**Outdoor pole-mounted vacuum circuit breaker with disconnector, 24 kV**

**Who needs it**
- Utilities with overhead lines, for sectioning a line and clearing its faults.
- Line crews, who must see an open gap in every phase before they climb.

**Electrical targets**
- 24 kV, 630 A, 50 Hz
- 20 kA for 4 s, 50 kA peak
- 125 kV impulse, 65 kV for one minute
- Outdoor creepage of 20 mm/kV
- Duty: O – 0.3 s – CO – 180 s – CO
- Ready to close again within 10 s of a closing

**Operation**
- Supply and commands at 220 V DC from a separate controller.
- With the supply dead, it still clears overcurrent by itself and can be opened and closed by hand.
- Hand operation from the ground by hook stick, at no more than 250 N.
- The visible gap can't be opened or closed under load, nor the breaker closed while the gap is changing.

**Size and mass**
- At most 1,200 long, 1,000 deep and 1,050 mm high, with any removable handle stowed
- At most 180 kg

**Fits to**
- Pole bracket: four M10 bolts on 896 x 410 mm
- Line terminals: flat, two M10 bolts 30 mm apart; each line pulls with up to 500 N, away from the breaker
- Earth lead: M12 lug

**Environment and service**
- Outdoors, -40 to +40 °C, rain and frost; control housing to IP54.
- The drive's electric actuators can be changed with the breaker on its pole.

**Making**
- 600 a year.
- The maker is a switchgear works with sheet-metal, machining and resin-casting shops.
- There are no stamping presses, and the press brake can't fold a long sheet with two deep legs.

## Design

I turn the ratings into lengths and forces first. For 125 kV I keep at least 220 mm of air to earth outdoors and about 210 mm inside the poles, and 20 mm/kV means 480 mm of creepage. A 50 kA peak tries to blow the contacts apart; I take 2,000 N a pole against it, to be proved by test. A dead supply means that the energy for closing must be stored, and that tripping must live off the fault current.

**Solid poles on a box, not a tank**

One earthed tank round three 88 mm interrupters, with 220 mm of air on all sides, is 3 x 88 + 4 x 220 = 1,144 mm long and 528 mm deep, and the visible gap still has to stand outside it. So each interrupter is cast into its own epoxy pole, and the poles stand on a small steel box that holds the drive.

A pitch of 380 mm leaves about 330 mm between live phases. At 300 mm there would be about 250 mm, little for jumpers that swing in wind; at 480 mm the breaker would be 1,242 mm long.

A line pulls 584 mm above the box: 500 N x 0.584 m = 292 N·m, or 1.5 kN on each of the two M10 bolts that it pulls, 100 mm from the other two. The roof is only 2.5 mm thick, so ribs of 12 x 5 mm run beside each pole. The resin would load the ceramic as it shrinks in frost, so 3 mm of silicone lies between them.

**The visible gap**

Above the poles, a 260 mm gap would bring the height to nearly 1,180 mm. I put the disconnector in front, where each pole has its side outlet. Blades hinge on the outlet and drop at 36° into jaws on silicone posts; the slope brings the jaws 62 mm closer than level blades would. A cross shaft lifts all three pairs by 80° through insulating links, and leaves about 260 mm from jaw to the nearest live metal.

The posts lean 30° on a folded frame, closed underneath so that line pull can't twist it. At the end of a post's lower fitting, 500 N x 0.172 m on the 24 mm glass-fibre core gives 63 N/mm², where EN 13706 asks at least 170 N/mm² of pultruded profiles.

**One spring for three poles**

A magnetic actuator has fewer pieces, but can't close by hand with a dead supply. A spring can. The contacts need a 13 mm gap and 3 mm of overtravel. Closing must load three contact springs (3 x 1,750 N x 3 mm = 16 J) and two opening springs (2 x 300 N x 32 mm = 19 J). The closing spring goes from 310 to 1,870 N over 50 mm, which is 54 J, so 19 J remain for friction and speed.

Bell cranks with arms of 45 and 90 mm halve the contact force. The drive link carries 3 x 1,000 N plus 800 N from the opening springs, 3.8 kN. Two long side plates hold the linkage's fixed pivots and hang on the pole bolts, so these forces close within the plates and not through the box.

The cam has a dwell that holds the breaker closed while the spring is charged again, as the 0.3 s reclosing demands. Its roller sits on a knee that a latch supports. Releasing the latch folds the knee wherever the cam stands, so a trip always wins. Cam, latch and the two charging pawls are case-hardened 16MnCr5.

Charging peaks at about 1,410 N x 25 mm x sin 115° = 32 N·m. A 10 N·m gear motor through 4:1 gives 40 N·m less losses, at 45°/s. The hand drive is a ratchet with five strokes, and a one-way bearing keeps each gain.

**Current and tripping**

The moving stem needs a flexible joint: a loop of thirty 0.2 mm copper foils. Apart from the bolted line connections, the tightest sections in the path are about 190 mm², or 3.3 A/mm² at 630 A.

Current transformers sit on the outlets and feed an overcurrent relay directly. It charges 15 mF to 36 V, which is 9.7 J, and empties that into its own release solenoid, with no outside supply.

**Keeping the two switches apart**

A cam on the cross shaft pushes a rod 8 mm into the box whenever the blades travel. With the breaker closed, a finger on the drive link stands before the rod and stops the shaft within its first degrees. With the rod in, an arm on it bars the closing half-shaft.

**Making it**

At 600 a year, sheet and lever plates are laser-cut and folded. The brake can't take a full U, so the box's rear wall is a separate sheet, welded on. The bracket's 410 mm is wider than the 250 mm box, so two 460 mm channels cross under its ends. They are welded to their own foot plates, and the base plate between them comes off on the pole.

Poles, at 1,800 a year, justify a mould for pressure gelation; their inner cavity is open below so that its core can draw. The forked arms of the cross shaft are lost-wax castings, terminals and hinge lugs are forged, and silicone sheds are injected over the crimped cores. I buy motor, solenoids, ball bearings, damper, relays, switches, voltage sensor and breather. The interrupters need a vacuum furnace, which the works lacks, so a maker for them has still to be found.

The drive is built and wired on the bench and enters the painted box through its open floor, where the charging handle's sleeve already waits for the cam shaft. Poles go on from above and are bolted from below, then pinned to the cranks. The other shafts and the handles follow, with seal bosses that float until the shafts have lined them up. Disconnector frame, transformers, posts and blades come next; covers, feet and base plate last.

**What holds and what doesn't**

- **Size:** met, at 1,042 x 876 x 918 mm of 1,200 x 1,000 x 1,050 mm; the blades reach 896 mm of depth as they swing.
- **Mass:** met, at an estimated 158 of 180 kg, but that is 17% over the 135 kg I budgeted.
- **Creepage:** met outdoors; the shortest path, on the voltage sensor, has about 500 mm for the 480 mm, which its supplier must confirm. Inside, the smooth bore of a pole has only about 260 mm and relies on gaskets and a silica-gel breather to stay dry. Condensation is to be tested.
- **125 and 65 kV:** to be tested.
- **630 A:** to be tested for heating at +40 °C. At an estimated 150 µΩ a phase, 3 x 630² x 150 µΩ is 180 W.
- **20 kA, 50 kA peak:** to be tested. The short necks see about 105 A/mm² for 4 s, and depend on the thicker copper beside them to take up heat. Their temperature has to be worked out first; if it is too high, they must be thicker.
- **Duty and 10 s:** recharging takes at most one turn of the gear, 360/45 = 8 s, so the 10 s are met on paper. Whether the latch resets in time to close after 0.3 s is to be tested.
- **220 V DC:** met; motor, both coils and their relays are rated for it.
- **Tripping without supply:** to be tested; the release's force is only an estimate. Closing and opening by hand need no supply: met.
- **Interlocks:** met by the geometry, for both orders of operation; their strength against a forced lever is to be tested.
- **250 N by hook stick:** charging takes about 220 N at the end of a stroke before friction, so it is to be tested; if friction adds more than 30 N, the 190 mm handle must grow. The control handle's pull isn't worked out yet. The disconnector misses. Jaw friction of 58 N·m a phase, geared by 0.55 as the blades leave the jaws, plus 23 N·m from its toggle springs makes 119 N·m; at 0.288 m that is about 410 N square to the arm, and 640 N with dry jaws. A pull straight down is 35° off square there, so before release the lever's arms, which are still 0.288 m in the model, must grow to 1 m, which makes 640 N x 0.288 / (1 x cos 35°) = 225 N even with dry jaws. Such a lever has to come apart to stow within 1,200 mm, and its wider sweep past the jumpers and the higher torque on interlock and stops have to be worked out.
- **Cross shaft:** with bushes only at its ends, it would bow about 4 mm in the middle as the blades let go. So a third bearing sits just beside the middle pole, on a 5 mm plate welded behind the frame's beam. The shaft then bows about 0.2 mm between its bearings, and loads the plate with about 870 N: 870 N x 167 mm makes 145 N·m, or about 52 N/mm² at the plate's root. How far the beam's 3 mm rear wall gives under it is to be tested.
- **Line pull:** met for the posts' cores and the pole bolts, by the figures above (1.5 kN is 26 N/mm² in an M10 bolt, which yields at 640 N/mm² or more); the poles' resin, the top studs and the frame are to be tested.
- **IP54 and -40 °C:** to be tested.
- **Bracket, terminals, earth:** met, with slots for M10 at 896 x 410 mm, 11 mm holes 30 mm apart and an M12 thread.
- **Service on the pole:** to be tried; motor and coils are screwed on from behind and come out through the floor, but the rear opening spring leaves only about 37 mm to the floor's rim for a motor 54 mm thick. That spring has to be unhooked first, with the breaker open. Its pin still leaves only 45 mm, so the motor's way past it has to be worked out before release.

design.py (build123d, millimetres) builds the pieces and their assembly, and ends with product, the parts list, where each made piece names the folder of its shop programs. Its other words: bodies: what moves as one, the first standing still; joins: how the copies of a body hold; joints: a tree, each at 0 in the pose drawn; stops: copies that meet at the end of a range; loops: pins that close a linkage; couples: gears, screws, belts and cables; followers: pushed along until they touch; springs: their two ends; cables: drawn only; order: each copy with the way it comes from, and how far; show: about six seconds of the product at work; stands: false if it is held, hung or bolted down; mounted: what a wall, door or bench holds; carries: the load of its use; yearly: how many are made in a year; spec: the ratings, loads, sizes and flows of such a product; drives: what moves each axis; tools: tool points with their payload; harnesses: wires and cables with their ends, holds and runs, cut to length; fills: oil, gas, sand, potting or vacuum in a vessel, not drawn. Part 1 of 8:

FILE: design.py
"""Outdoor pole-mounted vacuum circuit breaker with disconnector, 24 kV, 630 A, 20 kA.

Drawn with breaker and blades closed and the closing spring run down.
Points of the mechanism are (x, z), with angles counter-clockwise seen from -y; points of the disconnector are (y, z).
"""

from functools import cache
from math import acos, asin, atan2, cos, degrees, dist, pi, radians, sin, sqrt, tan

from build123d import *


def polar(centre, radius, angle):
    return (centre[0] + radius * cos(radians(angle)), centre[1] + radius * sin(radians(angle)))


def heading(a, b):
    return degrees(atan2(b[1] - a[1], b[0] - a[0]))


def toward(a, b, length):
    return polar(a, length, heading(a, b))


def knee(a, reach_a, b, reach_b):
    """Where two links from a and b meet, to the right of the way from a to b."""
    span = dist(a, b)
    return polar(a, reach_a, heading(a, b) - degrees(acos((reach_a**2 + span**2 - reach_b**2) / (2 * reach_a * span))))


def tap_drill(d, pitch=None):
    return round(d - (pitch or COARSE[d]), 1)


def beside(origin, angle, along, across):
    return polar(polar(origin, along, angle), across, angle + 90)


def both_ends(points):
    return [(s * x, s * y) for s in SIDES for x, y in points]


RATED_KV = 24
ZERO = (0, 0)
SIDES = (-1, 1)
RUN = 0.05  # running clearance, off the shaft
TIGHT = 0.02  # interference of a press fit
PLAY = 0.25  # side play of links
SHUT_OFF = tan(radians(3))  # lean of the faces on which the halves of a mould shut
CLEAR = {3: 3.4, 4: 4.5, 5: 5.5, 6: 6.6, 8: 9, 10: 11}  # clearance holes
COARSE = {3: 0.5, 4: 0.7, 5: 0.8, 6: 1, 8: 1.25, 10: 1.5, 12: 1.75}  # pitches
HEXAGON = {4: (7, 2.8, 3.2), 6: (10, 4, 5.2), 8: (13, 5.3, 6.8), 10: (16, 6.4, 8.4), 12: (18, 7.5, 10.8), 16: (24, 10, 14.8), 20: (30, 12.5, 18)}  # flats, head, nut
WASHER = {4: (4.3, 9, 0.8), 6: (6.4, 12, 1.6), 10: (10.5, 20, 2), 12: (13, 24, 2.5), 20: (21, 37, 3)}  # ISO 7089
CLIP = {10: (8, 16, 1), 12: (9, 18.5, 1.1), 16: (12, 23, 1.3)}  # DIN 6799 by shaft: groove, outside, thickness

# Units as sold
MICROSWITCH_L = 27.8  # body length
MICROSWITCH_H = 15.9  # body height
MICROSWITCH_T = 10.3  # body thickness
MICROSWITCH_HOLE = 3.1  # mounting holes
MICROSWITCH_HX = 22.2  # holes' distance along the body
MICROSWITCH_HY = 10.3  # holes' distance across the body
MICROSWITCH_PLUNGER = 6.3  # plunger's place along the body, from its middle
MICROSWITCH_FREE = 10.75  # plunger's top above the body's middle, free
MICROSWITCH_TAB = 4.8  # width of the push-on terminals
MICROSWITCH_TAB_T = 0.5  # terminals' thickness
MICROSWITCH_TAB_L = 8  # terminals' length
MICROSWITCH_HINGE = (-11.5, 8.2)  # lever's hinge, from the body's middle
MICROSWITCH_TILT = 6.89  # lever's slope when free
MICROSWITCH_SWING = 6.8  # lever's full swing
MICROSWITCH_LEVER = 25  # lever's length from its hinge to the roller's axis
MICROSWITCH_ROLLER = 4.8  # roller's diameter
CIRCLIP_T = 1.2  # ring thickness
CIRCLIP_LUG = 4  # height of the lugs, across the ring
CIRCLIP_B = 2.6  # ring's width opposite the gap
CIRCLIP_HOLE = 2  # plier holes
CIRCLIP_WIDE = 4  # width of a lug, along the ring
CIRCLIP_GROOVE = 19  # groove diameter
CIRCLIP_GAP = 3.6  # gap between the lugs, fitted
DAMPER_D = 20  # body thread
DAMPER_PITCH = 1.5  # its pitch
DAMPER_L = 79  # body length
DAMPER_STROKE = 12.5  # stroke
DAMPER_ROD = 6.3  # rod diameter
DAMPER_CAP = 15  # button diameter
DAMPER_CH = 7  # button height
FLANGE_BOLT_L, FLANGE_BOLT_HEAD, FLANGE_BOLT_FLANGE, FLANGE_BOLT_EDGE = 16, 6.6, 14.2, 1.1  # DIN 6921 M6
RIVET_NUT_D, RIVET_NUT_L, RIVET_NUT_HEAD, RIVET_NUT_HEAD_T, RIVET_NUT_NECK, RIVET_NUT_THREAD = 9, 17, 13, 1.5, 7.2, (4.7, 14.5)  # M6, closed end, as set
WELD_STUD_L, WELD_STUD_FLANGE, WELD_STUD_FLANGE_T = 8, 5.5, 1  # ISO 13918 PT M4
STANDOFF_L, STANDOFF_FLATS, STANDOFF_STUD, STANDOFF_TAP = 30, 7, 8, 10  # M4, male and female
PUSH_ON, PUSH_ON_PITCH, PUSH_ON_BLOCK = (6.3, 0.8, 8), 12, (10, 20, 2)  # DIN 46244 tabs: wide, thick, long; two stand on an insulating block

# Box
PITCH = 380
POLES = (-PITCH, 0, PITCH)
BOX_L, BOX_W, TOP, WALL = 960, 250, 330, 2.5
END, FACE = BOX_L / 2, BOX_W / 2
INSIDE, CEILING = FACE - WALL, TOP - WALL
SEAM_Z = TOP - 16  # the rear wall is welded on here, as the whole U does not pass the brake
FOOT_X, FOOT_L, FOOT_W, FOOT_H, FOOT_T = 426, 460, 45, 65, 4
SOLE_Z = HEXAGON[10][1]  # the fixing bolts travel done up in the feet, with their heads under the soles
FOOT_TOP_W = 28
FIXING_X, FIXING_Y, FIXING_L, FIXING_SLOT = 448, 205, 45, (14, 11)
BASE_T, GASKET_T, RIM_T, RIM_W = 3, 2, 3, 20
GASKET_GAP = RIVET_NUT_HEAD_T  # base plate and covers are drawn tight on the heads of the rivet nuts, which set the squeeze of the foam
BREATHER, BREATHER_THREAD, BREATHER_IN, BREATHER_NECK, BREATHER_FLATS = (0, -60), 12, 10, 6, 17
BREATHER_D, BREATHER_L = 64, 56
RIM_Z = FOOT_H + BASE_T + GASKET_GAP
FLOOR = RIM_Z + RIM_T
OPENING = (BOX_L - 2 * RIM_W, BOX_W - 2 * RIM_W)
RIM_X, RIM_Y = END - RIM_W / 2, FACE - RIM_W / 2
BASE_END, BASE_GAP = 390, 1  # the box stands on two foot plates, and the base plate between them comes off on the pole
BASE_PITCH, FOOT_BOLT_X, BAR_BOLT_Y, HATCH_PITCH = (152, 80), 417, 70, (96, 60)
BASE_HOLES = [(BASE_PITCH[0] * (k + 0.5), s * RIM_Y) for s in SIDES for k in range(-3, 3)]
FOOT_HOLES = [(x, s * RIM_Y) for x in (FOOT_BOLT_X, RIM_X) for s in SIDES] + [(RIM_X, 0)]
BAR_HOLES = [[(BASE_END + side * RIM_W / 2, s * y) for s in SIDES] for side, y in zip(SIDES, (BASE_PITCH[1] / 2, BAR_BOLT_Y))]  # for the base plate, for the foot plate
RIM_HOLES, BASE_BOLTS, FOOT_BOLTS = BASE_HOLES + both_ends(FOOT_HOLES), BASE_HOLES + both_ends(BAR_HOLES[0]), both_ends(FOOT_HOLES + BAR_HOLES[1])
FOOT_RELIEF, FOOT_WINDOW, FOOT_WINDOW_PITCH = (270, 20), (60, 24), 78
END_T, HATCH, HATCH_Z, COVER, COVER_T = WALL, 170, 200, 214, 2.5  # end plates and their covers
HATCH_R, RELAY_HATCH = 12, (-368, HATCH_Z)  # a third hatch, in the rear wall
HATCH_HOLES = [(a * u, b * v) for u, v in (HATCH_PITCH, HATCH_PITCH[::-1]) for a in SIDES for b in SIDES]
ROOF_RIB_X, ROOF_RIB_H, ROOF_RIB_T = 72, 12, 5  # on both sides of each pole, against the pull of the line
LUG_X, LUG_Y, LUG_W, LUG_EYE, LUG_HOLE, LUG_T = 195, 115, 26, 23, 12, 5
GLAND_Z, GLAND_HOLE, GLAND_H = 232, 16.3, 25  # gland hole M16
MARK_Z, MARK_D = 262, 34
SOCKET, SOCKET_THREAD, SOCKET_D, SOCKET_OUT, SOCKET_IN = (-295, 142), 24, 36, 30, 14
EARTH, EARTH_D, EARTH_H = (420, 110), 28, 22
BOSS_OUT, BOSS_IN, BOSS_D, CHARGE_BOSS_D = 13, 30, 18, 30  # brass bosses, nutted in the walls
BOSS_SIZES = {BOSS_D: (1, 27, 24, 4), CHARGE_BOSS_D: (1.5, 41, 36, 5)}  # pitch, flats of the flange, flats and height of the nut
BOSS_GASKET_T, BOSS_FLOAT = 1.5, 1  # a boss floats in its hole until its shaft has lined it up with the mechanism
SEAL_BOSS_IN, SEAL_BOSS_LAND, SEAL_BOSS_PLAY, SEAL_BOSS_RELIEF = 12, 16, 0.1, 1
STUD_D, STUD_L, STOP_PIN_L, HOOK_PIN_L = 8, 18, 28, 35.5
STOP_STUD_D, STOP_STUD_L = 16, 26

# Pole; heights count from the top of the box
POLE_H, POLE_BASE_R, POLE_BASE_H = 546, 92, 32
LOWER_R, BAND_R, UPPER_R, BAND_TOP, CROWN_R, CROWN_TAPER = 69, 66, 57, 325, 26, 7
SHEDS = 9
LOWER_SHED_Z, LOWER_SHED_PITCH, LOWER_SHED_R = 47, 23, (102, 95)
UPPER_SHED_Z, UPPER_SHED_PITCH, UPPER_SHED_R = 338, 21.5, (96, 89)
BAND_SHED_Z, BAND_SHED_R = 285, 87
OUTLET_Z, OUTLET_ROOT_R, OUTLET_NECK_R, SLEEVE_R = 269, 46, 38, 25
CAVITY_R, CAVITY_TOP, LEDGE_Y = (58, 56), 322, 22
POLE_BOLTS = [(a * 50, b * 50) for a in SIDES for b in SIDES]  # a long ball-end key reaches them from below, beside the side plates
INSERT_D, INSERT_L, SEAL_BORE, SEAL_CORD, SEAL_DEPTH, ROD_HOLE = 16, 28, 164, 3.5, 2.7, 60
TERMINAL_STUD_D, TERMINAL_NUT_H, TERMINAL_NUT_FLATS = 18, 9, 27
TERMINAL_WASHER = (24, 18.2, 1.5)  # DIN 7603 A
TERMINAL_Z, TERMINAL_D, TERMINAL_H, TERMINAL_EAR = POLE_H + TERMINAL_WASHER[2] + TERMINAL_NUT_H, 33, 18, 22
TOP_PAD_W, TOP_PAD_L, TOP_PAD_RISE, PAD_T = 40, 76, 16, 6
TOP_PAD_ROOT, FORGE_DRAFT, TERMINAL_NECK, EAR_W, SLIT = (20, 8), 2, 13, 16, 1.5
PAD_HOLE, PAD_HOLES = 11, (15, 45)  # bar end 30: from the end of the pad
CAP_W, CAP_WALL, CAP_BACK = 38, 3, 17
CAP_FRONT, CAP_DROP = -TERMINAL_EAR - 8 - CAP_WALL, TERMINAL_Z + TERMINAL_H - POLE_H - 0.5

# Vacuum interrupter and what drives it
GAP, WIPE = 13, 3
CONTACT_Z, CONTACT_D, CONTACT_T, CUP_H, CUP_FLOOR, SPIGOT_D = 435, 46, 4, 16, 5, 16
BOTTLE_Z, BOTTLE_L, BOTTLE_D, BOTTLE_WALL = 350, 160, 88, 5
CUP_WALL, CUP_SLOTS, CUP_SLOT_W, CUP_SLOT_L, CUP_SLOT_Z, CUP_SLOT_SLOPE = 7, 6, 1.5, 21, 12, 32
SLOT_WAYS = [360 * (k + 0.5) / CUP_SLOTS for k in range(CUP_SLOTS)]
CONTACT_SLOT_R, SUPPORT_D, SUPPORT_VENT, SPIGOT_L = 11, 20, 2, CUP_FLOOR + 7
CUSHION_T = 3  # silicone between the interrupter and the resin
SHIELD_D, SHIELD_BORE, SHIELD_ENDS, SHIELD_COLLAR = 72, 68, (-37, 45), (74, 3)  # 11 or more from both electrodes; its ends count from its flange
SHIELD_T, STEM_SHIELD_D, STEM_SHIELD_H = 1, CONTACT_D, 20
ENVELOPE_L = (BOTTLE_L - SHIELD_T) / 2
SHIELD_Z = BOTTLE_Z + ENVELOPE_L + SHIELD_T
LID_D, LID_H, LID_T, LID_HOLE = 84, 10, 1.5, 30
BOTTLE_FOOT, BOTTLE_HEAD = BOTTLE_Z - LID_H, BOTTLE_Z + BOTTLE_L + LID_H
STEM_D, STEM_Z, STEM_FLATS, STEM_FLAT_L, COLLAR_D, COLLAR_H = 22, 310, 18, 70, 40, 8
FIXED_STEM_Z = CONTACT_Z + CONTACT_T + CUP_H
BELLOWS_D, BELLOWS_L = 42, 60
BELLOWS_Z = BOTTLE_FOOT + LID_T
STEM_COLLARS = (BELLOWS_Z + BELLOWS_L + 1, BOTTLE_HEAD - 4)  # moving, fixed
GUIDE_FLANGE_D, GUIDE_FLANGE_T, GUIDE_FLATS, GUIDE_NOSE = 44, 12, 36, 20
CONDUCTOR_D, LEDGE_Z, FOIL_BOLT_Y, FOIL_THREAD = 28, OUTLET_Z - 9, 34, 15
CONDUCTOR_HEAD, CONDUCTOR_SHANK_D = 70, 22  # the head keys it in the resin; the shank leaves 22 of resin to the transformer's winding
FOIL_W, FOIL_END, FOILS, FOIL_LEAF, CLAMP_D, CLAMP_T = 54, 10, 30, 0.2, 30, 8
FOIL_T = FOILS * FOIL_LEAF
FOIL_WASHER, CLAMP_WASHER = (18, 8.4, 2), (29, 13, 3)  # DIN 6796, pressed flat
CLAMP_Z = STEM_Z - FOIL_T - CLAMP_T
ROD_STUD_Z = CLAMP_Z - CLAMP_WASHER[2]
ROD_Z, ROD_L, ROD_D, ROD_RIB_D, ROD_NECK, ROD_INSERT_D, ROD_GRIP = 36, 210, 32, 58, 18, 20, 34
ROD_FLATS, ROD_FLAT_L, ROD_WAIST_D = 27, 24, 26
ROD_RIBS, ROD_RIB_Z, ROD_RIB_PITCH, ROD_STUD_L, STEM_THREAD = 11, 35, 14, 20, 23
ANCHOR_GROOVE = (9, 5)  # keys an insert in the resin: from its inner end

# Current transformer; depths count from the pole's axis toward -y
CT_D, CT_BACK, CT_FACE = 164, 130, 226
CT_MID = (CT_BACK + CT_FACE) / 2
CORE_R, CORE_W, WINDING_T, WINDING_TURNS = (36, 57), 60, 3, 160  # 1,200 mm2 of iron give 72 V at 1.7 T; relay, leads and winding take 45 V at 5 A
CT_SEAL_BORE, CT_SEAL_CORD, CT_SEAL_DEPTH, OUTLET_STUD_D, OUTLET_SEAL_CORD, OUTLET_SEAL_ROOM = 58, 3, 2.3, 20, 2.5, (24, 3.2)  # keep rain out of the ring's bore
LEAD_L, LEAD_R, CT_CABLE_D, LEAD_SHED_Z, LEAD_SHED_PITCH = 284, 13, 8.5, 93, 13
LEAD_SHED_R = (50, 44, 44, 32, 31, 25, 31, 25, 27, 31, 31, 25, 31, 25, 19)
NOSE_L, NOSE_R, NOSE_BORE, NOSE_SHEDS = 31, 38, 20.5, ((69, 8), (62, 17.5), (55, 27))  # shed cap: radius and height of each shed
LUG_BACK = CT_FACE + NOSE_L + 13
HINGE_LUG_L, HINGE_LUG_W, PINCH_DROP, FORGE_STOCK, FORGE_R = 18, 28, 22, 1.2, 2
LUG_CHEEK = (-HINGE_LUG_L - 0.5, HINGE_LUG_W / 2 + 0.5)

# Disconnector
LEAN = 30  # slope of the frame; "along" runs up this slope and "above" square to it, both from the origin
DECK_ABOVE, DECK_FRONT, BEAM_BACK, DECK_T, RAIL_W, LIP_Z, CHEEK_Z = 344, -322, -249, 3, 60, 93, 150
RIB_H, RIB_T, RAIL_ROOT_R, FRAME_INSIDE = 62, 3, 30, 2 * (END - DECK_T)
DECK_FOLD = beside(ZERO, LEAN, DECK_FRONT, DECK_ABOVE)
BEAM_FLOOR_T, BEAM_FLOOR_LAND, SPANNER_HOLE, TRUNNION_WINDOW, TRUNNION_WAY_IN = 2, 5, 32, (60, 30), 60
BUSH_WINDOW, BEAM_VENT = (32, 36), 12  # the frame is galvanised inside and out after welding
BEAM_FLOOR = (DECK_FOLD[0] + DECK_T, LIP_Z + BEAM_FLOOR_LAND), beside(ZERO, LEAN, BEAM_BACK - RIB_T, DECK_ABOVE - DECK_T - RIB_H + BEAM_FLOOR_LAND)
BEAM_FLOOR_WAY = heading(*BEAM_FLOOR)
BEAM_FLOOR_MID = toward(*BEAM_FLOOR, dist(*BEAM_FLOOR) / 2)
DOUBLER_W, DOUBLER_FRONT, DOUBLER_BACK, DOUBLER_T = 70, 17, 44, 6
FRAME_BOLT_X, FRAME_BOLT_Z, FRAME_FOOT_W, FRAME_FOOT_T, NUT_PLATE_T = 452, (178, 272), 50, 6, 10
FRAME_WASHER = (22, 10.25, 1.6)  # NF E 25-511, pressed flat: its teeth cut through the paint and earth the frame
POST_ALONG, POST_L, POST_R, POST_SHED_R, POST_SHED_Z, POST_SHED_PITCH, POST_SHEDS = -300, 281, 19, (49, 42), 14, 20.5, 13
FITTING_D, FITTING_L, FITTING_SOCKET, POST_CORE_D = 32, 55, 28, 24
DOWEL, DOWEL_D, DOWEL_L, DOWEL_IN, DOWEL_HOLE = (0, 12), 4, 10, 7.5, 4.2  # keeps post and jaw from turning
PAD_W, LINE_PAD_T, PAD_FRONT, PAD_BACK, TENON = 30, 10, 79, 52, (22, 42)
PAD_TOP = beside(ZERO, LEAN, POST_ALONG, DECK_ABOVE + POST_L + LINE_PAD_T)
HINGE, BLADE_SLOPE, BLADE_L, BLADE_H, BLADE_T, JAW_T = (-305, TOP + OUTLET_Z + 24), 36, 358, 30, 6, 10
JAW_LEAD, PAD_SINK_D = 2, 18
LUG_EAR, LUG_EYE_AT = PINCH_DROP + 7, (HINGE[0] + LUG_BACK, HINGE[1] - TOP - OUTLET_Z)
BLADE_WAY = 180 + BLADE_SLOPE
BLADE_PIN_AT, BLADE_BOLT_AT, DISC_STACK, DISCS = 112, 324, 3.2, 4
BLADE_PIN, BLADE_BOLT = polar(HINGE, BLADE_PIN_AT, BLADE_WAY), polar(HINGE, BLADE_BOLT_AT, BLADE_WAY)
BLADE_OUT = JAW_T / 2 + BLADE_T
TIP_W, TIP_L, TIP_WALL = 33, 52, 3
TIP_NOSE, TIP_HALF = BLADE_L - BLADE_BOLT_AT + TIP_WALL, BLADE_H / 2 + TIP_WALL
SHAFT, SHAFT_D, SHAFT_END, SHAFT_TURN = (-225, 225), 25, 521, 90
ARM_R, LIFT_WAY, ARM_T, FORK_GAP, EYE_T = 110, 265, 6, 10.5, 9.5  # they lift the blades 80 degrees, for an isolating gap of 260
ARM_WAY = 225  # of the shaft's end pins. Closed, arm and link are 25 degrees from dead centre: the blades turn 0.43 as fast as the shaft, which takes 100 N m at a friction of 0.3
ARM_ROOT_R, ARM_TIP_R, SHAFT_HOLE_X, SHAFT_HOLE_D = 17, 11, -168, 4
ARM_HUB_D, ARM_WEB_T, ARM_THROAT, CAST_R = 30, 5, 38, 1
HUB_PIN_D, PLATE_HUB_R, PINS_WAY = 6, 20, ARM_WAY - 90  # spring pins through the cross shaft
ARM_PIN = polar(SHAFT, ARM_R, LIFT_WAY)
PUSH_L = dist(ARM_PIN, BLADE_PIN)
PUSH_R, PUSH_SHED_R, PUSH_SHED_Z, PUSH_SHED_PITCH, PUSH_SHEDS = 13, 29, 91, 15, 16
EYE_NECK, EYE_BARREL_D, EYE_BARREL_L, EYE_SOCKET, PUSH_CORE_D = 45, 21, 30, 24, 15  # the bare necks clear the open blades, and then stand 260 (live) and 225 (earthed) from jaw and pad
ARM_BOW, ARM_BOW_R = (ARM_R - EYE_NECK, 9), 14  # the closed lifting arms bow round the end of the link's sheath
BUSH_D, BUSH_END, BUSH_BOLTS, BUSH_FLANGE_T = 35, 498, 56, 8
BUSH_L, HUB_X = BUSH_END - END + DECK_T, BUSH_END + 0.5
HANGER_X, HANGER_T = 60, 5  # carries a third bearing: held at its ends alone, the shaft would bow by 4 as the blades let go
FLANGE_D, FLANGE_T, FLANGE_HOLES, HUB_PIN_X = 67, 5, 50, (-513, 507)
FLANGE_L, FLANGE_PIN = SHAFT_END - HUB_X, SHAFT_END - HUB_PIN_X[1]
FLANGE_WAYS = range(0, 360, 45)  # the lever can be set to suit the pole
STOP_ARM_X, STOP_ARM_R, STOP_ARM_WAY, STOP_ARM_T, STOP_SLOT_PLAY = 461, 62, ARM_WAY + 90, 12, 0.5  # its stud in an arc slot of the cheek takes the full pull on the lever
STOP_STUD = polar(SHAFT, STOP_ARM_R, STOP_ARM_WAY)
STOP_R, STOP_WAY, STOP_T, STOP_LAG = 30, 235, 6, 2  # the pin only catches the shaft's far end as it whips on
STOP_GAP = STOP_WAY - ARM_WAY - STOP_LAG, STOP_WAY - ARM_WAY + SHAFT_TURN + STOP_LAG
STOP_PIN = polar(SHAFT, STOP_R, STOP_WAY)
TOGGLE_X, TOGGLE_R, TOGGLE_EYE, TOGGLE_SEAT, TOGGLE_ROD_D, TOGGLE_ROD_L, TOGGLE_SPRING_D = 205, 50, 14, 52, 10, 172, 24
ARMS_X = [*POLES, *[s * TOGGLE_X for s in SIDES]]
TRUNNION_ALONG, TRUNNION_DROP, TRUNNION_D, TRUNNION_FLAT, GUSSET_GAP, GUSSET_T = -274, 33, 20, 7, 40, 5
TRUNNION_SEAT = TOGGLE_SPRING_D + 2
TRUNNION_BUSH_D, TRUNNION_BUSH_L, TRUNNION_FLANGE, TRUNNION_PLAY, GUSSET_TAB = 23, 7, (30, 1.5), 0.3, 24
GUSSET_X = [a * TOGGLE_X + b * (GUSSET_GAP + GUSSET_T) / 2 for a in SIDES for b in SIDES]
TRUNNION = beside(ZERO, LEAN, TRUNNION_ALONG, DECK_ABOVE - TRUNNION_DROP)
TOGGLE_WAY = heading(SHAFT, TRUNNION) + SHAFT_TURN / 2
TOGGLE_PIN = polar(SHAFT, TOGGLE_R, TOGGLE_WAY)
TOGGLE_SPRING = (toward(TOGGLE_PIN, TRUNNION, TOGGLE_SEAT), toward(TRUNNION, TOGGLE_PIN, TRUNNION_FLAT))
LEVER_L, LEVER_T, LEVER_END_R, LEVER_WAIST = 630, 8, (27, 18), (225, 21)  # a flat bar: radii of its left and right end; place and half width of its waist
LEVER_EYE, LEVER_SPIGOT_D = 22, 20
LEVER_STEM_L = 130  # holds the fitted lever 245 or more from live metal
REST_X, REST_ALONG, REST_LEAN = -106, BEAM_BACK + 44, 4  # the foot of the stowed lever, which leans forward, clear of the lifting arms
REST_W, REST_T, REST_H, REST_SEAT = 30, 5, 58, -92
LOCK_X, LOCK_LIFT, LOCK_ARM_Y, LOCK_GAP = 440, 8, -60, 0.5  # interlock
LOCK_CAM_R, LOCK_CAM_T, LOCK_CAM_LAND, LOCK_RAMP = 32, 12, 10, (5, 18)  # its ramps rise at 45 degrees
ROD_GUIDE_Y, ROD_GUIDE_T, ROD_GUIDE_R, ROD_BUSH_D = -179, 6, 15, 14
LOCK = (LOCK_X, SHAFT[1])

# Drive linkage
PLATE_IN, PLATE_T, PLATE_END, PLATE_LOW, PLATE_HIGH, TAB_W, TAB_OUT = 32, 4, 452, 128, 312, 124, 64
PLATE_OUT = PLATE_IN + PLATE_T
WINDOW_R = 10
PLATE_WINDOWS = [((-210, 212), 140, 54), ((-250, 288), 130, 22), ((378, 158), 28, 28)]  # for the wires: middle, width, height; the last keeps them between bell crank and interlock finger
SIGHT_WINDOWS = [((110, 272), 100, 50), ((-135, 272), 70, 42), ((-35, 153), 100, 28), ((185, 132), 34, 32)]
SETTING_WINDOWS = [((x, 280), 64, 36) for x in POLES]  # for the spanners that set the wipe
ARM_W, LINK_T, ROCKER_T, LINK_H, PIN_D, PIVOT_D, PIVOT_END_D, LEVER_BUSH_D = 12, 5, 4, 24, 10, 16, 12, 18
LINK_IN = ARM_W / 2 + PLAY
LINK_OUT = LINK_IN + LINK_T
SLEEVE_IN, HALF_CLIP_Y = ARM_W / 2 + 0.4, PLATE_OUT + 0.3  # end play of levers and half-shafts: more than their plates vary as rolled
ROCKER_IN = LINK_OUT + PLAY
PIN_GRIP, LONG_PIN_GRIP = 2 * LINK_OUT + 0.2, 2 * (ROCKER_IN + ROCKER_T) + 0.2
PIN_HEAD_D, PIN_HEAD_T, QUENCH_R = 14, 2, 0.5  # inside corners of hardened pieces are rounded
UNDERCUT_DEPTH, UNDERCUT_L = 0.2, 1.3
PIVOT_Z, SHORT_ARM, LONG_ARM, BOSS_R, EYE_R = 200, 45, 90, 17, 12
SWING = degrees(asin((GAP + WIPE) / 2 / SHORT_ARM))  # to each side of square
LINK_STROKE = (GAP + WIPE) * LONG_ARM / SHORT_ARM
CRANK_PIVOTS = [(x - SHORT_ARM, PIVOT_Z) for x in POLES]
LEVER_PIVOT = (82, PIVOT_Z)
LIFT_PINS = [polar(p, SHORT_ARM, SWING) for p in CRANK_PIVOTS]
LINK_PINS = [polar(p, LONG_ARM, SWING - 90) for p in (*CRANK_PIVOTS, LEVER_PIVOT)]
LINK_Z, LIFT_Z = LINK_PINS[0][1], LIFT_PINS[0][1]
PLUNGER_D, PLUNGER_H, SPRING_STEM_D, FORK_ROOT, FORK_SHOULDER, FORK_SLOT = 32, 70, 16, 21, 13, 2
PLUNGER_FOOT, PLUNGER_BORE_L, PLUNGER_THREAD, SEAT_T, PIN_ACCESS = 11, 30, 20, 6, 26
CONTACT_SPRING_L, SEAT_SPIGOT_D, SEAT_SPIGOT_L, SEAT_BORE = 64, 19.5, 4, 12.2
SEAT_Z = TOP + ROD_Z - SEAT_T - CONTACT_SPRING_L
SETTING_D, SETTING_PITCH, SETTING_L, SETTING_FLANGE_D, SETTING_FLANGE_T, SETTING_HOLE = 25, 1.5, 32, 40, 8, 4  # sets the wipe, 3 either way
SETTING_NUT_D, SETTING_NUT_H, SETTING_NUT_SLOT = 38, 7, (5, 2)  # KM5
STEM_HEAD_D, STEM_HEAD_T, STEM_HEAD_FLATS = 22, 6, 19
GUIDE_Z, GUIDE_W, GUIDE_H, GUIDE_BOLT_X, GUIDE_BUSH_D = 250, 66, 20, 26, 36
GUIDE_BOLTS = [(x + s * GUIDE_BOLT_X, GUIDE_Z) for x in POLES for s in SIDES]
BUFFER_D, LEVER_R = 32, 15
BUFFER = beside(LEVER_PIVOT, -90 - SWING, 58, -LEVER_R - BUFFER_D / 2)
DAMPER, DAMPER_BLOCK_X, DAMPER_BLOCK_W, DAMPER_BLOCK_H = (-306, 150), -350, 20, 40  # takes the 21 J of opening; the buffer ends the travel 1 short of its stroke
DAMPER_BOLTS = [(DAMPER_BLOCK_X, DAMPER[1] + s * DAMPER_BLOCK_H / 4) for s in SIDES]
STRIKER_X, STRIKER_W, STRIKER_SPAN, STRIKER_PIN_L = DAMPER[0] + DAMPER_CH + 4 + LINK_STROKE, 22, 36, 24
STRIKER_PINS = [(STRIKER_X + LINK_H / 2 + along, LINK_Z) for along in (0, STRIKER_SPAN)]
SPACERS = [(-435, 290), (-120, 200), (45, 210), (150, 142), (335, 298), (LOCK_X, 247)]
OPENING_Y, OPENING_PIN, OPENING_ANCHOR, HOOK_BAR_D = 54, (70, LINK_Z), (-160, 142), 12
FINGER_W = 34
FINGER_X = LOCK_X + LINK_STROKE - 7.5 - FINGER_W / 2
FINGER_BOLTS = [(FINGER_X - 24, LINK_Z), (FINGER_X, LINK_Z)]
POINTER, POINTER_SLOT = (-198, 157), ((-44, 0), (-50, 0))
POINTER_PIN = (POINTER[0] + LINK_STROKE / 2, LINK_Z)
POINTER_WAY = heading(POINTER_PIN, POINTER)
POINTER_CLIP_Y = FACE - SEAL_BOSS_IN - 0.2
AUX_W, AUX_L, AUX_SCREWS = 34, 56, [polar(POINTER, 26, a) for a in (45, 225)]
AUX_WAFERS = [k * AUX_L / 4 - 6 for k in range(1, 5)]  # their middles, from the foot

# Spring mechanism
CAM, CAM_R, CAM_OFFSET, CAM_SHAFT_D, ROLLER_D, CHARGE_TURN = (205, 250), 50, 15, 20, 30, 190
ROLLER_WAY, ROCKER_L, ROCKER_WAY = 161, 122, -69  # the knee is nearly straight: of 4 kN in the main links, 0.4 kN reach the trip half-shaft
LEVER_PIN = polar(LEVER_PIVOT, LONG_ARM, 90 + SWING)
ROLLER = polar(CAM, CAM_R + ROLLER_D / 2, ROLLER_WAY)
MAIN_LINK_L = dist(LEVER_PIN, ROLLER)
CAM_DROP, CAM_CREST, CAM_UNDERCUT = ROLLER_WAY - CHARGE_TURN - 5, ROLLER_WAY + 14, 20
LATCH_PIN = polar(ROLLER, ROCKER_L, ROCKER_WAY)
LATCH_ARM, LATCH_ARM_WAY, LATCH_REACH, LATCH_WAY, LATCH_TURN, LATCH_RESET = 40, 210, 55, -35, 45, 2
LATCH = polar(LATCH_PIN, -LATCH_ARM, LATCH_ARM_WAY)
HALF_D, HALF_SET, HALF_TURN, HALF_FLAT, HALF_NOTCH, TIP_GAP = 12, 21, 24, 3.5, -0.3, 0.3
TRIP = polar(LATCH, LATCH_REACH, LATCH_WAY)
LATCH_FACE = LATCH_WAY + degrees(asin(HALF_D / 2 / LATCH_REACH))
LATCH_STOP = beside(LATCH, LATCH_FACE - LATCH_TURN, 38, -PIVOT_D / 2)
LATCH_HEEL = 2 * heading(LATCH, LATCH_STOP) - LATCH_FACE + LATCH_TURN - LATCH_RESET
CLOSE_REACH, CLOSE_WAY = 75, 15
CLOSE = polar(CAM, CLOSE_REACH, CLOSE_WAY)
PADDLE_T, PADDLE_Y, PADDLE_SCREW_Y, PADDLE_TAB, COIL_ARM = 4, (39, 84), (44.5, 78), (12, 24), 24
CLOSING_ANCHOR, CLOSING_Y, CRANK_R, CRANK_Y, CRANK_T, CRANK_PIN_D = (-72, 275), -81, 25, -40, 10, 16
CRANK_NECK_D, CRANK_NECK_L, CRANK_COLLAR_D = 24, 4, 30
CRANK_BACK, CRANK_FACE, CRANK_BORE = -PLATE_OUT - 1, -54, 19.5  # the spring's tilt presses 50 N/mm2 on the hub's fit of 120, and 95 on the pin's of 185
CRANK_BOSS_R, CRANK_BODY_R, CRANK_STEP_R, CRANK_HUB_D, CRANK_SHOULDER_D = 21, 41, 1, 33, 28
NOSE_WAY = CLOSE_WAY - degrees(asin(HALF_D / 2 / CLOSE_REACH)) - CHARGE_TURN
SHEAVE_D, SHEAVE_SEAT_D, SHEAVE_GROOVE_R, SHEAVE_CLIP_Y = 30, 24, 4, CLOSING_Y - ARM_W / 2 - PLAY
CRANK_WAY = heading(CAM, CLOSING_ANCHOR)
CRANK_PIN = polar(CAM, CRANK_R, CRANK_WAY)
BEARING_D, BEARING_W, INNER_RING_D, HOUSING_D, HOUSING_T = 47, 14, 28.6, 76, 12  # the rear bearing turns one way only, and holds the spring between strokes
HUB_SEAT_D, BEARING_SEAT_D = CAM_SHAFT_D - 0.02, (CAM_SHAFT_D + 0.01, CAM_SHAFT_D + 0.02)  # g6; k5 in front, n6 at the rear
CAM_BORE = CAM_SHAFT_D + 0.5  # passes over the bearing's seat
CAM_SEAT_D, CAM_SEAT_L = CAM_BORE - 0.02, ARM_W - 1
HOUSING_HOLES_R, HOUSING_PIN_D = 31, 6  # two spring pins locate each housing, and carry its 4 kN into the plate
HOUSING_SCREWS, HOUSING_PINS = ([polar(ZERO, HOUSING_HOLES_R, a) for a in ways] for ways in ((30, 150, 270), (0, 180)))
KEY_W, KEY_L, WHEEL_KEY_L, KEY_DEPTH = 6, 10, 25, 3.5  # DIN 6885 B
KEY, KEYWAY_TOP = polar(CAM, (CAM_SHAFT_D + KEY_W) / 2 - KEY_DEPTH, 0), CAM_SHAFT_D / 2 + 2.8
MODULE, GEAR_TEETH, PINION_TEETH, GEAR_Y, GEAR_T, PINION_WAY = 1.5, 80, 20, 40, 12, 218
PINION = polar(CAM, MODULE * (GEAR_TEETH + PINION_TEETH) / 2, PINION_WAY)
PINION_JOURNAL_D, PINION_BUSH_D, PINION_BUSH_L, PINION_FLANGE_D, PINION_FLANGE_T = 10, 16, 8, 22, 3  # ISO 2795
PINION_HUB_D, PINION_BORE_L, PINION_PIN_Y, BACKLASH = 24, 20, 64, 0.1
GEAR_POCKET_D, GEAR_WEB, DRIVE_HUB_D, DRIVE_NECK_D, NOTCH_R, NOTCH_CORNER, NOTCH_WAY = 108, 5, 48, 32, 19, 2, 160  # the gear runs loose on the hub and drives it by a pawl
WEB_Y = GEAR_Y + GEAR_T - GEAR_WEB
MOTOR_PAWL_T, MOTOR_PAWL_L, MOTOR_PAWL_OUT, MOTOR_PAWL_TAIL, MOTOR_PAWL_EAR, MOTOR_PAWL_LIFT = 8, 26, 4.5, (-17.5, -22), (10.5, 26), 18
MOTOR_PAWL, PAWL_STUD_D, PAWL_STUD_SEAT_D = beside(CAM, NOTCH_WAY, NOTCH_R + MOTOR_PAWL_OUT, -MOTOR_PAWL_L), 14, 12
LIFTER = polar(CAM, 49, -90)  # this peg lifts the pawl out just past dead centre, so that the motor runs down freely
RATCHET_Y, RATCHET_T, RATCHET_R, RATCHET_ROOT, RATCHET_TEETH, RATCHET_WAY = GEAR_Y + GEAR_T + PLAY, 10, 55, 48, 30, 153
TOOTH = 360 / RATCHET_TEETH
WHEEL_WINDOW_D, WHEEL_WINDOWS = 22, [polar(ZERO, 33, 60 * k + 30) for k in range(6)]
KEY_Y, WHEEL_KEY_Y = ((CRANK_FACE - PLATE_IN) / 2, 0), RATCHET_Y + RATCHET_T - WHEEL_KEY_L / 2
CAM_SHAFT_Y, CRANK_SEAT_D = (CRANK_FACE, RATCHET_Y + RATCHET_T + 4), CRANK_BORE + 1.5 * TIGHT
PILOT_D, PILOT_END, PILOT_BUSH_D, PILOT_BUSH_L, PILOT_SLOT = 10, CAM_SHAFT_Y[1] + 13, 12, 8, (3, 4)  # the shaft's end carries the charging sleeve, and its slot turns the pointer
ROOT_R, CREST_R = 1.6, 0.3  # of the teeth
IDLE_R, IDLE_WAYS = RATCHET_ROOT + 1, [RATCHET_WAY + k * TOOTH - 1.8 for k in (14, 18)]  # four teeth are cut away: five strokes charge the spring, and then the handle idles
PAWL_L, PAWL_T, PAWL_Y, PAWL_SEAT, PAWL_EAR, EAR_D = 38, 12, RATCHET_Y + 2.3, 50.5, (1, -17), 6.8
PAWL_SET = heading(polar(ZERO, RATCHET_R - 0.1, -TOOTH), (PAWL_SEAT, 0))  # a pawl lies on the crest of the tooth before
PAWL_WAY, PAWL_SLACK = RATCHET_WAY + PAWL_SET, 2
PAWL = polar(polar(CAM, PAWL_SEAT, RATCHET_WAY), -PAWL_L - PAWL_SLACK, PAWL_WAY)
PEG_D, PEG_SEAT_D, SHORT_PEG, LONG_PEG, RETURN_L, RETURN_WIRE = 6, 4, 6, 20, 32, 0.8  # pegs: from the seat to the hook's groove
PAWL_EARS = beside(MOTOR_PAWL, NOTCH_WAY, *MOTOR_PAWL_EAR), beside(PAWL, PAWL_WAY, *PAWL_EAR)  # of the motor's pawl and the handle's: the holes for the springs
PAWL_PEGS = [polar(ear, RETURN_L + (PEG_D + EAR_D) / 2, way) for ear, way in zip(PAWL_EARS, (NOTCH_WAY + 110, PAWL_WAY))]
LATCH_PEG = polar(LATCH, 25, -5)
LATCH_ANCHOR = polar(LATCH_PEG, RETURN_L + PEG_D, 68)
HALF_PEG_Y, HALF_PEG_FLAT = SHORT_PEG - PLATE_IN, 5
HALF_PEGS = [polar(CLOSE, HALF_PEG_FLAT + SHORT_PEG, 90), polar(TRIP, HALF_PEG_FLAT + SHORT_PEG, -90)]
HALF_ANCHORS = [polar(p, RETURN_L + PEG_D, 0) for p in HALF_PEGS]
CLOSE_FLATS, TRIP_FLATS = ([notch, (paddle, HALF_FLAT, PADDLE_Y[0] - QUENCH_R, PADDLE_Y[1]), (peg, HALF_PEG_FLAT, HALF_PEG_Y - 4, HALF_PEG_Y + 4)] for notch, paddle, peg in (  # way, height over the axis, from y, to y
    ((CLOSE_WAY + 180 - HALF_SET, HALF_NOTCH, CRANK_Y - CRANK_T, CRANK_Y + 1), 90, 90), ((LATCH_WAY + 180 + HALF_SET, HALF_NOTCH, -ARM_W / 2 - 1, ARM_W / 2 + 1), 180, -90)))
BLOCK_WAY, BLOCK_PIN_D, BLOCK_PIN_TAIL = -80, 6, 5
BLOCK_PIN_Y, BLOCK_REACH = (0, -18), (25, 45)  # a pawl at the first pin bars a second closing, and the interlock arm at the other any while the blades travel
BLOCK_HOLE = BLOCK_PIN_D + 0.03  # room for retaining compound
LOCK_ARM_W, LOCK_ARM_T, LOCK_HUB_D, LOCK_HUB_L = 12, 4, 20, 22
LOCK_HUB_Y, LOCK_TIP_Y, LOCK_THREAD = LOCK_ARM_Y - LOCK_HUB_L, -ARM_W / 2 - LOCK_GAP, 15
LOCK_STUD, LOCK_FLATS, LOCK_FLATS_Y, LOCK_FLATS_L = (LOCK_HUB_Y - 12, LOCK_HUB_Y + 11.5), 10, -158, 9  # the rod's M8 end sets both gaps at once, 3 either way
LOCK_TAB = beside(CLOSE, BLOCK_WAY, BLOCK_REACH[1], BLOCK_PIN_D / 2)[0] + 1 + LOCK_ARM_T / 2, LOCK[1]
BLOCKER_L, BLOCKER_LAP, BLOCKER_BOSS_R, BLOCKER_TURN = 44, 6, 14, 30
BLOCKER = beside(CLOSE, BLOCK_WAY, BLOCK_REACH[0] + 1, BLOCK_PIN_D / 2 + 1 + BLOCKER_L)
HORN_L, HORN_WAY, HORN_R = 30, 115, 5  # on the third bell crank: swings the pawl away as the breaker opens
BLOCKER_TAIL = beside(CRANK_PIVOTS[2], HORN_WAY, HORN_L - 6, -2 * HORN_R)
BLOCKER_PEG = toward(BLOCKER, BLOCKER_TAIL, 17)
BLOCKER_ANCHOR = polar(BLOCKER_PEG, RETURN_L + PEG_D, 180)
MOTOR_Y, GEARBOX_D, GEARBOX_T, MOTOR_D, MOTOR_L, MOTOR_DROP, MOTOR_SHAFT_D = 74, 64, 28, 54, 105, 30, 12
MOTOR_SET = 9  # the motor's axis, behind the face of its gearbox
MOTOR_TABS = (-GEARBOX_D / 2 - 2 - MOTOR_L, 6 - MOTOR_DROP, -34)  # on its end cap
PINION_TEETH_Y, PINION_END = (PLATE_OUT + PINION_FLANGE_T + PLAY, GEAR_Y + GEAR_T + 1), MOTOR_Y - PLAY
MOTOR_LEGS = [polar(ZERO, 26, a) for a in (150, 230, 310)]
MOTOR_TOES, MOTOR_TOE_T, MOTOR_LEG_R = [polar(ZERO, r, a) for r, a in ((42, 150), (53, 252), (42, 315))], 6, 5.5  # motor and coils are screwed on from behind, and come out through the floor
COIL_L, COIL_W, COIL_H, COIL_NOSE, COIL_STROKE = 50, 36, 32, 12, 11  # one frame for both coils and the release, with 130 mm2 of copper
ARMATURE_D, ARMATURE_NOSE, ARMATURE_CONE, ARMATURE_LAND, PUSH_PIN_D = 16, 6, 8, 0.5, 5  # across the full gap: 58 N at 4,600 ampere-turns, 71 at 5,500, 86 at 6,600
RELEASE_ARM, RELEASE_GAP = 23, 1.9
COIL_FOOT_L, COIL_FOOT_T, COIL_TABS = 12, 3, (12, -COIL_W / 2, -COIL_H / 2)
COIL_SCREWS = [(-(COIL_L + COIL_FOOT_L) / 2, s * 12) for s in SIDES]
COIL_BACK = COIL_NOSE + COIL_L / 2

COILS = [((CLOSE[0] + COIL_ARM, CLOSE[1] + HALF_FLAT - 0.5 - COIL_BACK), 90),  # close coil: middle, and the way it pushes
         ((TRIP[0] - HALF_FLAT + 0.5 + COIL_BACK, TRIP[1] - COIL_ARM), 180),  # trip coil
         ((TRIP[0] - HALF_FLAT - PADDLE_T - RELEASE_GAP - COIL_BACK, TRIP[1] + RELEASE_ARM), 0)]  # overcurrent release
COIL_HOLES = [beside(middle, way, *p) for middle, way in COILS for p in COIL_SCREWS]
SWITCH_ROLLER, SWITCH_PRESSED, SWITCH_Y, BRACKET_T = (MICROSWITCH_LEVER, MICROSWITCH_ROLLER / 2 + 1.2), 6.2, -57, 3
SWITCH = beside(polar(CAM, CRANK_R + (CRANK_COLLAR_D + MICROSWITCH_ROLLER) / 2, CRANK_WAY + CHARGE_TURN + 6), -90,
                *beside(MICROSWITCH_HINGE, MICROSWITCH_TILT - SWITCH_PRESSED, *SWITCH_ROLLER))  # set in its slots to open 5 degrees past dead centre
SWITCH_HOLES = [(s * MICROSWITCH_HX / 2, -s * MICROSWITCH_HY / 2) for s in SIDES]
SWITCH_SCREWS = [beside(SWITCH, 90, *h) for h in SWITCH_HOLES]
BRACKET_X, BRACKET_W, BRACKET_NOTCH = 288, 32, 7
BRACKET_SCREWS = [(BRACKET_X + 16, SWITCH[1] + BRACKET_NOTCH / 2 + s * 6) for s in SIDES]

# The terminals stand on an upright rail that faces the left hatch, and the relays on a level one behind the rear hatch
RAIL_X, RAIL_Y, RAIL_Z, STRIP_RAIL_L, RELAY_RAIL_L, RAIL_SCREW_IN, RAIL_POST_L = -390, 66, 198, 130, 160, 6, 15
HAT_W, HAT_TROUGH, HAT_H, HAT_T = 35, 27, 7.5, 1  # DIN rail
RAIL_BRACKET_W, RAIL_FOOT_HOLES, RAIL_FOOT_DROP, RAIL_ENDS = 20, (12, 22), 4, [RAIL_Z + s * (STRIP_RAIL_L / 2 - RAIL_SCREW_IN) for s in SIDES]
RAIL_FOOT_SCREWS = [(RAIL_X + x, z - RAIL_FOOT_DROP) for z in RAIL_ENDS for x in RAIL_FOOT_HOLES]
RAIL_POSTS, RELAY_RAIL_Y = [polar(RELAY_HATCH, s * (RELAY_RAIL_L / 2 - RAIL_SCREW_IN), 0) for s in SIDES], PLATE_OUT + RAIL_POST_L
RELAY_H, RELAY_DEEP, RELAY_NOSE, RELAY_SHOULDER, RELAY_ENTRY, RELAY_SCREW, CLAMP_L = 90, 64, 45, 48, 20, 38, 10  # DIN 43880; depths count from the rail's back
PULSE_RELAY, MOTOR_RELAY, CURRENT_RELAY = RELAYS = (18, 2), (36, 4), (72, 6)  # from the left: width, clamps a side
RELAYS_L = sum(wide for wide, _ in RELAYS)
RELAY_X = [RELAY_HATCH[0] - RELAYS_L / 2 + sum(wide for wide, _ in RELAYS[:k]) + RELAYS[k][0] / 2 for k in range(3)]
STRIP, STRIP_WAYS, STRIP_ENTRY, END_CLAMP = (93.6, 48.6, 36.5), 18, 12, (5, 44, 35)  # along the rail, across it, deep; the terminals take their wires from the front

# What holds the wiring: duct, clips, saddles and comb stand on pillars, so that the wires pass clear of the pole bolts
POST_Y, SENSOR_CABLE_D, GLAND_INSERT_L = PLATE_OUT + STANDOFF_L, 5.5, 12
DUCT, DUCT_L, DUCT_W, DUCT_H, DUCT_WALL, DUCT_MOUTH, DUCT_PITCH, DUCT_BREAKOUT = (110, 168), 450, 30, 25, 1.5, 9, 20, 50
DUCT_SLOT = (8, 4.5)  # in its floor, at each pair of fingers; a tie goes through one and round a finger
DUCT_HOLES = [(200 * k - DUCT_PITCH / 2, 0) for k in (-1, 0, 1)]
DUCT_POSTS = [beside(DUCT, 0, *p) for p in DUCT_HOLES]
WIRE_CLIP_W, WIRE_CLIP_T, WIRE_CLIP_TAB = 10, 1.2, 7
CLIP_BORES = {"Wire clip": 6.5, "Branch clip": 9.5, "Loom clip": 11, "Trunk clip": 13}
LOOM_CLIPS = {  # for the loom, which is laid on the bench: the plate's side, the pillar, and the way from there to the loop
    "Wire clip": {"motor way": (1, (-205, 175), 90), "by motor": (1, (-85, 196), -90), "by release": (1, (228, 112), -90), "by limit switch": (-1, (290, 196), 180)},
    "Branch clip": {"over relays": (1, (-443, 257), 90), "by coils": (1, (338, 170), -90)},
    "Loom clip": {"left of relays": (1, (-443, 136), -90), "over auxiliary": (-1, (-222, 175), 90)},
    "Trunk clip": {"under relays": (1, (-371, 136), -90), "right of relays": (1, (-290, 164), 0)},
}
CLIP_POSTS = [(side, post) for clips in LOOM_CLIPS.values() for side, post, _ in clips.values()]
SADDLE, SADDLE_FLOOR, SADDLE_POCKET_D, SADDLE_TUNNEL = (12, 16, 7), 3, 9, (5, 2.5)  # along the cable, across it, high; the tie's tunnel
SADDLES = {  # for what comes in through the walls, and is tied by hand in the box: the plate's side, the pillar, and the way of the cable
    "phase 1": (-1, (-305, 230), 0), "phase 2": (-1, (-90, 226), 0), "phase 3": (-1, (-95, 202), 0), "pigtail": (-1, (-348, 178), 150), "signal pair": (-1, (-348, 204), 150),
    "sensor entry": (1, (-140, 302), 0), "sensor way": (-1, (-298, 266), 0), "sensor end": (-1, (-443, 274), 0),
}
SADDLE_POSTS = [(side, post) for side, post, _ in SADDLES.values()]
TIE_POSTS, TIE_POST_L = {"wide window": (-266, 177), "end window": (378, 136)}, 50  # between the plates; they keep the loom down in its windows, away from what moves
BRIDGE, BRIDGE_W, BRIDGE_TIES, TIE_NOTCH = (-PLATE_END - 2 * BRACKET_T, 182), 24, (-14, 14), (6, 5)  # takes the loom round the left end of the plates
BRIDGE_SCREWS = [polar(BRIDGE, along, 0) for along in (18, 30)]
COMB, COMB_W, COMB_PITCH, COMB_RISE, COMB_SLOT = (-272, 254), 16, 12, 18, (7, 3.5)  # holds the ends of the transformers' cables
COMB_POSTS = [COMB, polar(COMB, 18, 180)]
GUARD_T, GUARD_LIP = 1.5, 3  # edge strip in the windows of the plates
BOND_PE, BOND_SENSOR, BOND_STAR = BONDS = (-270, 140), (-312, 250), (-287, 138)
BOND_WAYS = 90, 180, 180
RING_LUG_D, RING_LUG_T, RING_LUG_L, RING_LUG_BARREL = 8, 0.8, 18, 5
SOCKET_CUP_D, SOCKET_CUP_BORE, SOCKET_CUP_L = 2.6, 1.9, 4
SOCKET_PINS = [*[polar(ZERO, 8.5, 108 + 36 * k) for k in range(10)], *[polar(ZERO, 3.4, 135 + 90 * k) for k in range(4)]]  # 1 to 10 outside, 11 to 14 inside
STRAP_ENDS, STRAP_WASHER = ((-265, 160), (-240, 160)), (20.5, 13, 1)  # 25 mm2 from the rear plate to the box; DIN 6798 A
STRAP_LUG_D, STRAP_LUG_T, STRAP_LUG_L, STRAP_LUG_BARREL = 22, 2.5, 42, 9
BOND_WASHER = (8, 4.3, 0.5)  # DIN 6798 A, pressed flat: its teeth cut through the plate's coat

# Handles and pointers on the control face
HANDLE_Y, HANDLE_T, HANDLE_W, HANDLE_HUB_R, RING_D, RING_BORE = FACE + BOSS_OUT + 0.5, 6, 26, 20, 64, 48
CHARGE_L, CHARGE_WAY, CHARGE_STROKE, CHARGE_ARM_Y, SLEEVE_D, SLEEVE_FLATS, SPINDLE_D = 190, 170, 45, CAM_SHAFT_Y[1] + 0.5, 20, 16, 8
HANDLE_STOPS = [beside(CAM, CHARGE_WAY + turn, 140, s * (HANDLE_W + STOP_STUD_D) / 2) for s, turn in zip(SIDES, (0, CHARGE_STROKE))]
CHARGE_PEG, HANDLE_SPRING_L = polar(CAM, 35, 78), 101
CHARGE_ANCHOR = polar(CHARGE_PEG, HANDLE_SPRING_L + (PEG_D + STUD_D) / 2, 10)
SPINDLE_SEAL_Y, SEAL_LEAD_D, SEAL_LEAD_L = FACE + 12, SPINDLE_D + 0.9, 1.5  # lead-ins of 17 degrees for its O-ring, ISO 3601-2
SLEEVE_COLLAR_D, SLEEVE_COLLAR_Y = 24, FACE - SEAL_BOSS_IN - 0.5  # the arm is welded to this collar, whose far face runs on the boss
SPINDLE_HEAD_D, SPINDLE_HEAD_Y, SPINDLE_TONGUE = 9.5, PILOT_END + 3.5, PILOT_SLOT[0] - 0.2
SLEEVE_FLOOR_Y = SPINDLE_HEAD_Y - 0.5
CHARGE_SPRING_Y = CHARGE_ARM_Y + HANDLE_T + LONG_PEG
CONTROL, CONTROL_L, CONTROL_RANGE, CONTROL_LEVER_T, CONTROL_FLATS = (350, 270), 75, (-16, 11), 6, 9.5
CONTROL_STOPS = [beside(CONTROL, turn, -s * 36, -(HANDLE_W + STOP_STUD_D) / 2) for s, turn in zip(SIDES, CONTROL_RANGE)]  # just short of the paddles' own stops
CONTROL_EAR, CONTROL_TIP_R, CONTROL_HOOK = polar(CONTROL, 55, -80), 8, 9
CONTROL_ANCHOR = polar(CONTROL_EAR, HANDLE_SPRING_L + CONTROL_HOOK + STUD_D / 2, -82)  # the spring centres the handle, and carries the lever's weight
CONTROL_LEVER_Y = FACE - BOSS_IN - 0.5
CONTROL_ENDS = (CONTROL_LEVER_Y - CONTROL_LEVER_T, HANDLE_Y + HANDLE_T)
CONTROL_STUDS = [(CLOSE[0] + 27, CLOSE[1] + HALF_FLAT - STUD_D / 2 - 0.5), (TRIP[0] - HALF_FLAT - PADDLE_T - STUD_D / 2 - 0.5, TRIP[1] + 54)]
POINTER_T, POINTER_FLATS, AUX_FLATS, CHARGE_POINTER_Y = 2, 6, 8, HANDLE_Y + 19.5
FORK_FLATS = AUX_FLATS - 0.1  # the shaft is close in its fork, and has 0.15 of room in the switch's moulded rotor
POINTER_L, CHARGE_POINTER_L, POINTER_HUB_R, POINTER_KNEE, POINTER_GAP = 104, 30, 12, 22, 2
DIAL, RATING, DIAL_SIZE, DIAL_T, CHARGE_DIAL_SIZE = (POINTER[0], 270), (-75, 205), (120, 60), 1, (44, 108)
DIAL_HOLES = [(a * 54, b * 23) for a in SIDES for b in SIDES]
CHARGE_DIAL_HOLES = [(0, s * 47) for s in SIDES]
DIAL_POSTS = [beside(CAM, 0, *p) for p in CHARGE_DIAL_HOLES]
CHARGE_DIAL_Y = FACE + WELD_STUD_FLANGE_T + STANDOFF_L + DIAL_T
DIAL_STUDS = [beside(middle, 0, *p) for middle in (DIAL, RATING) for p in DIAL_HOLES]
SENSOR_Y, SENSOR_H, SHELF_T, SENSOR_GLAND = 185, 255, 6, (-75, 285)  # voltage sensor behind the middle pole
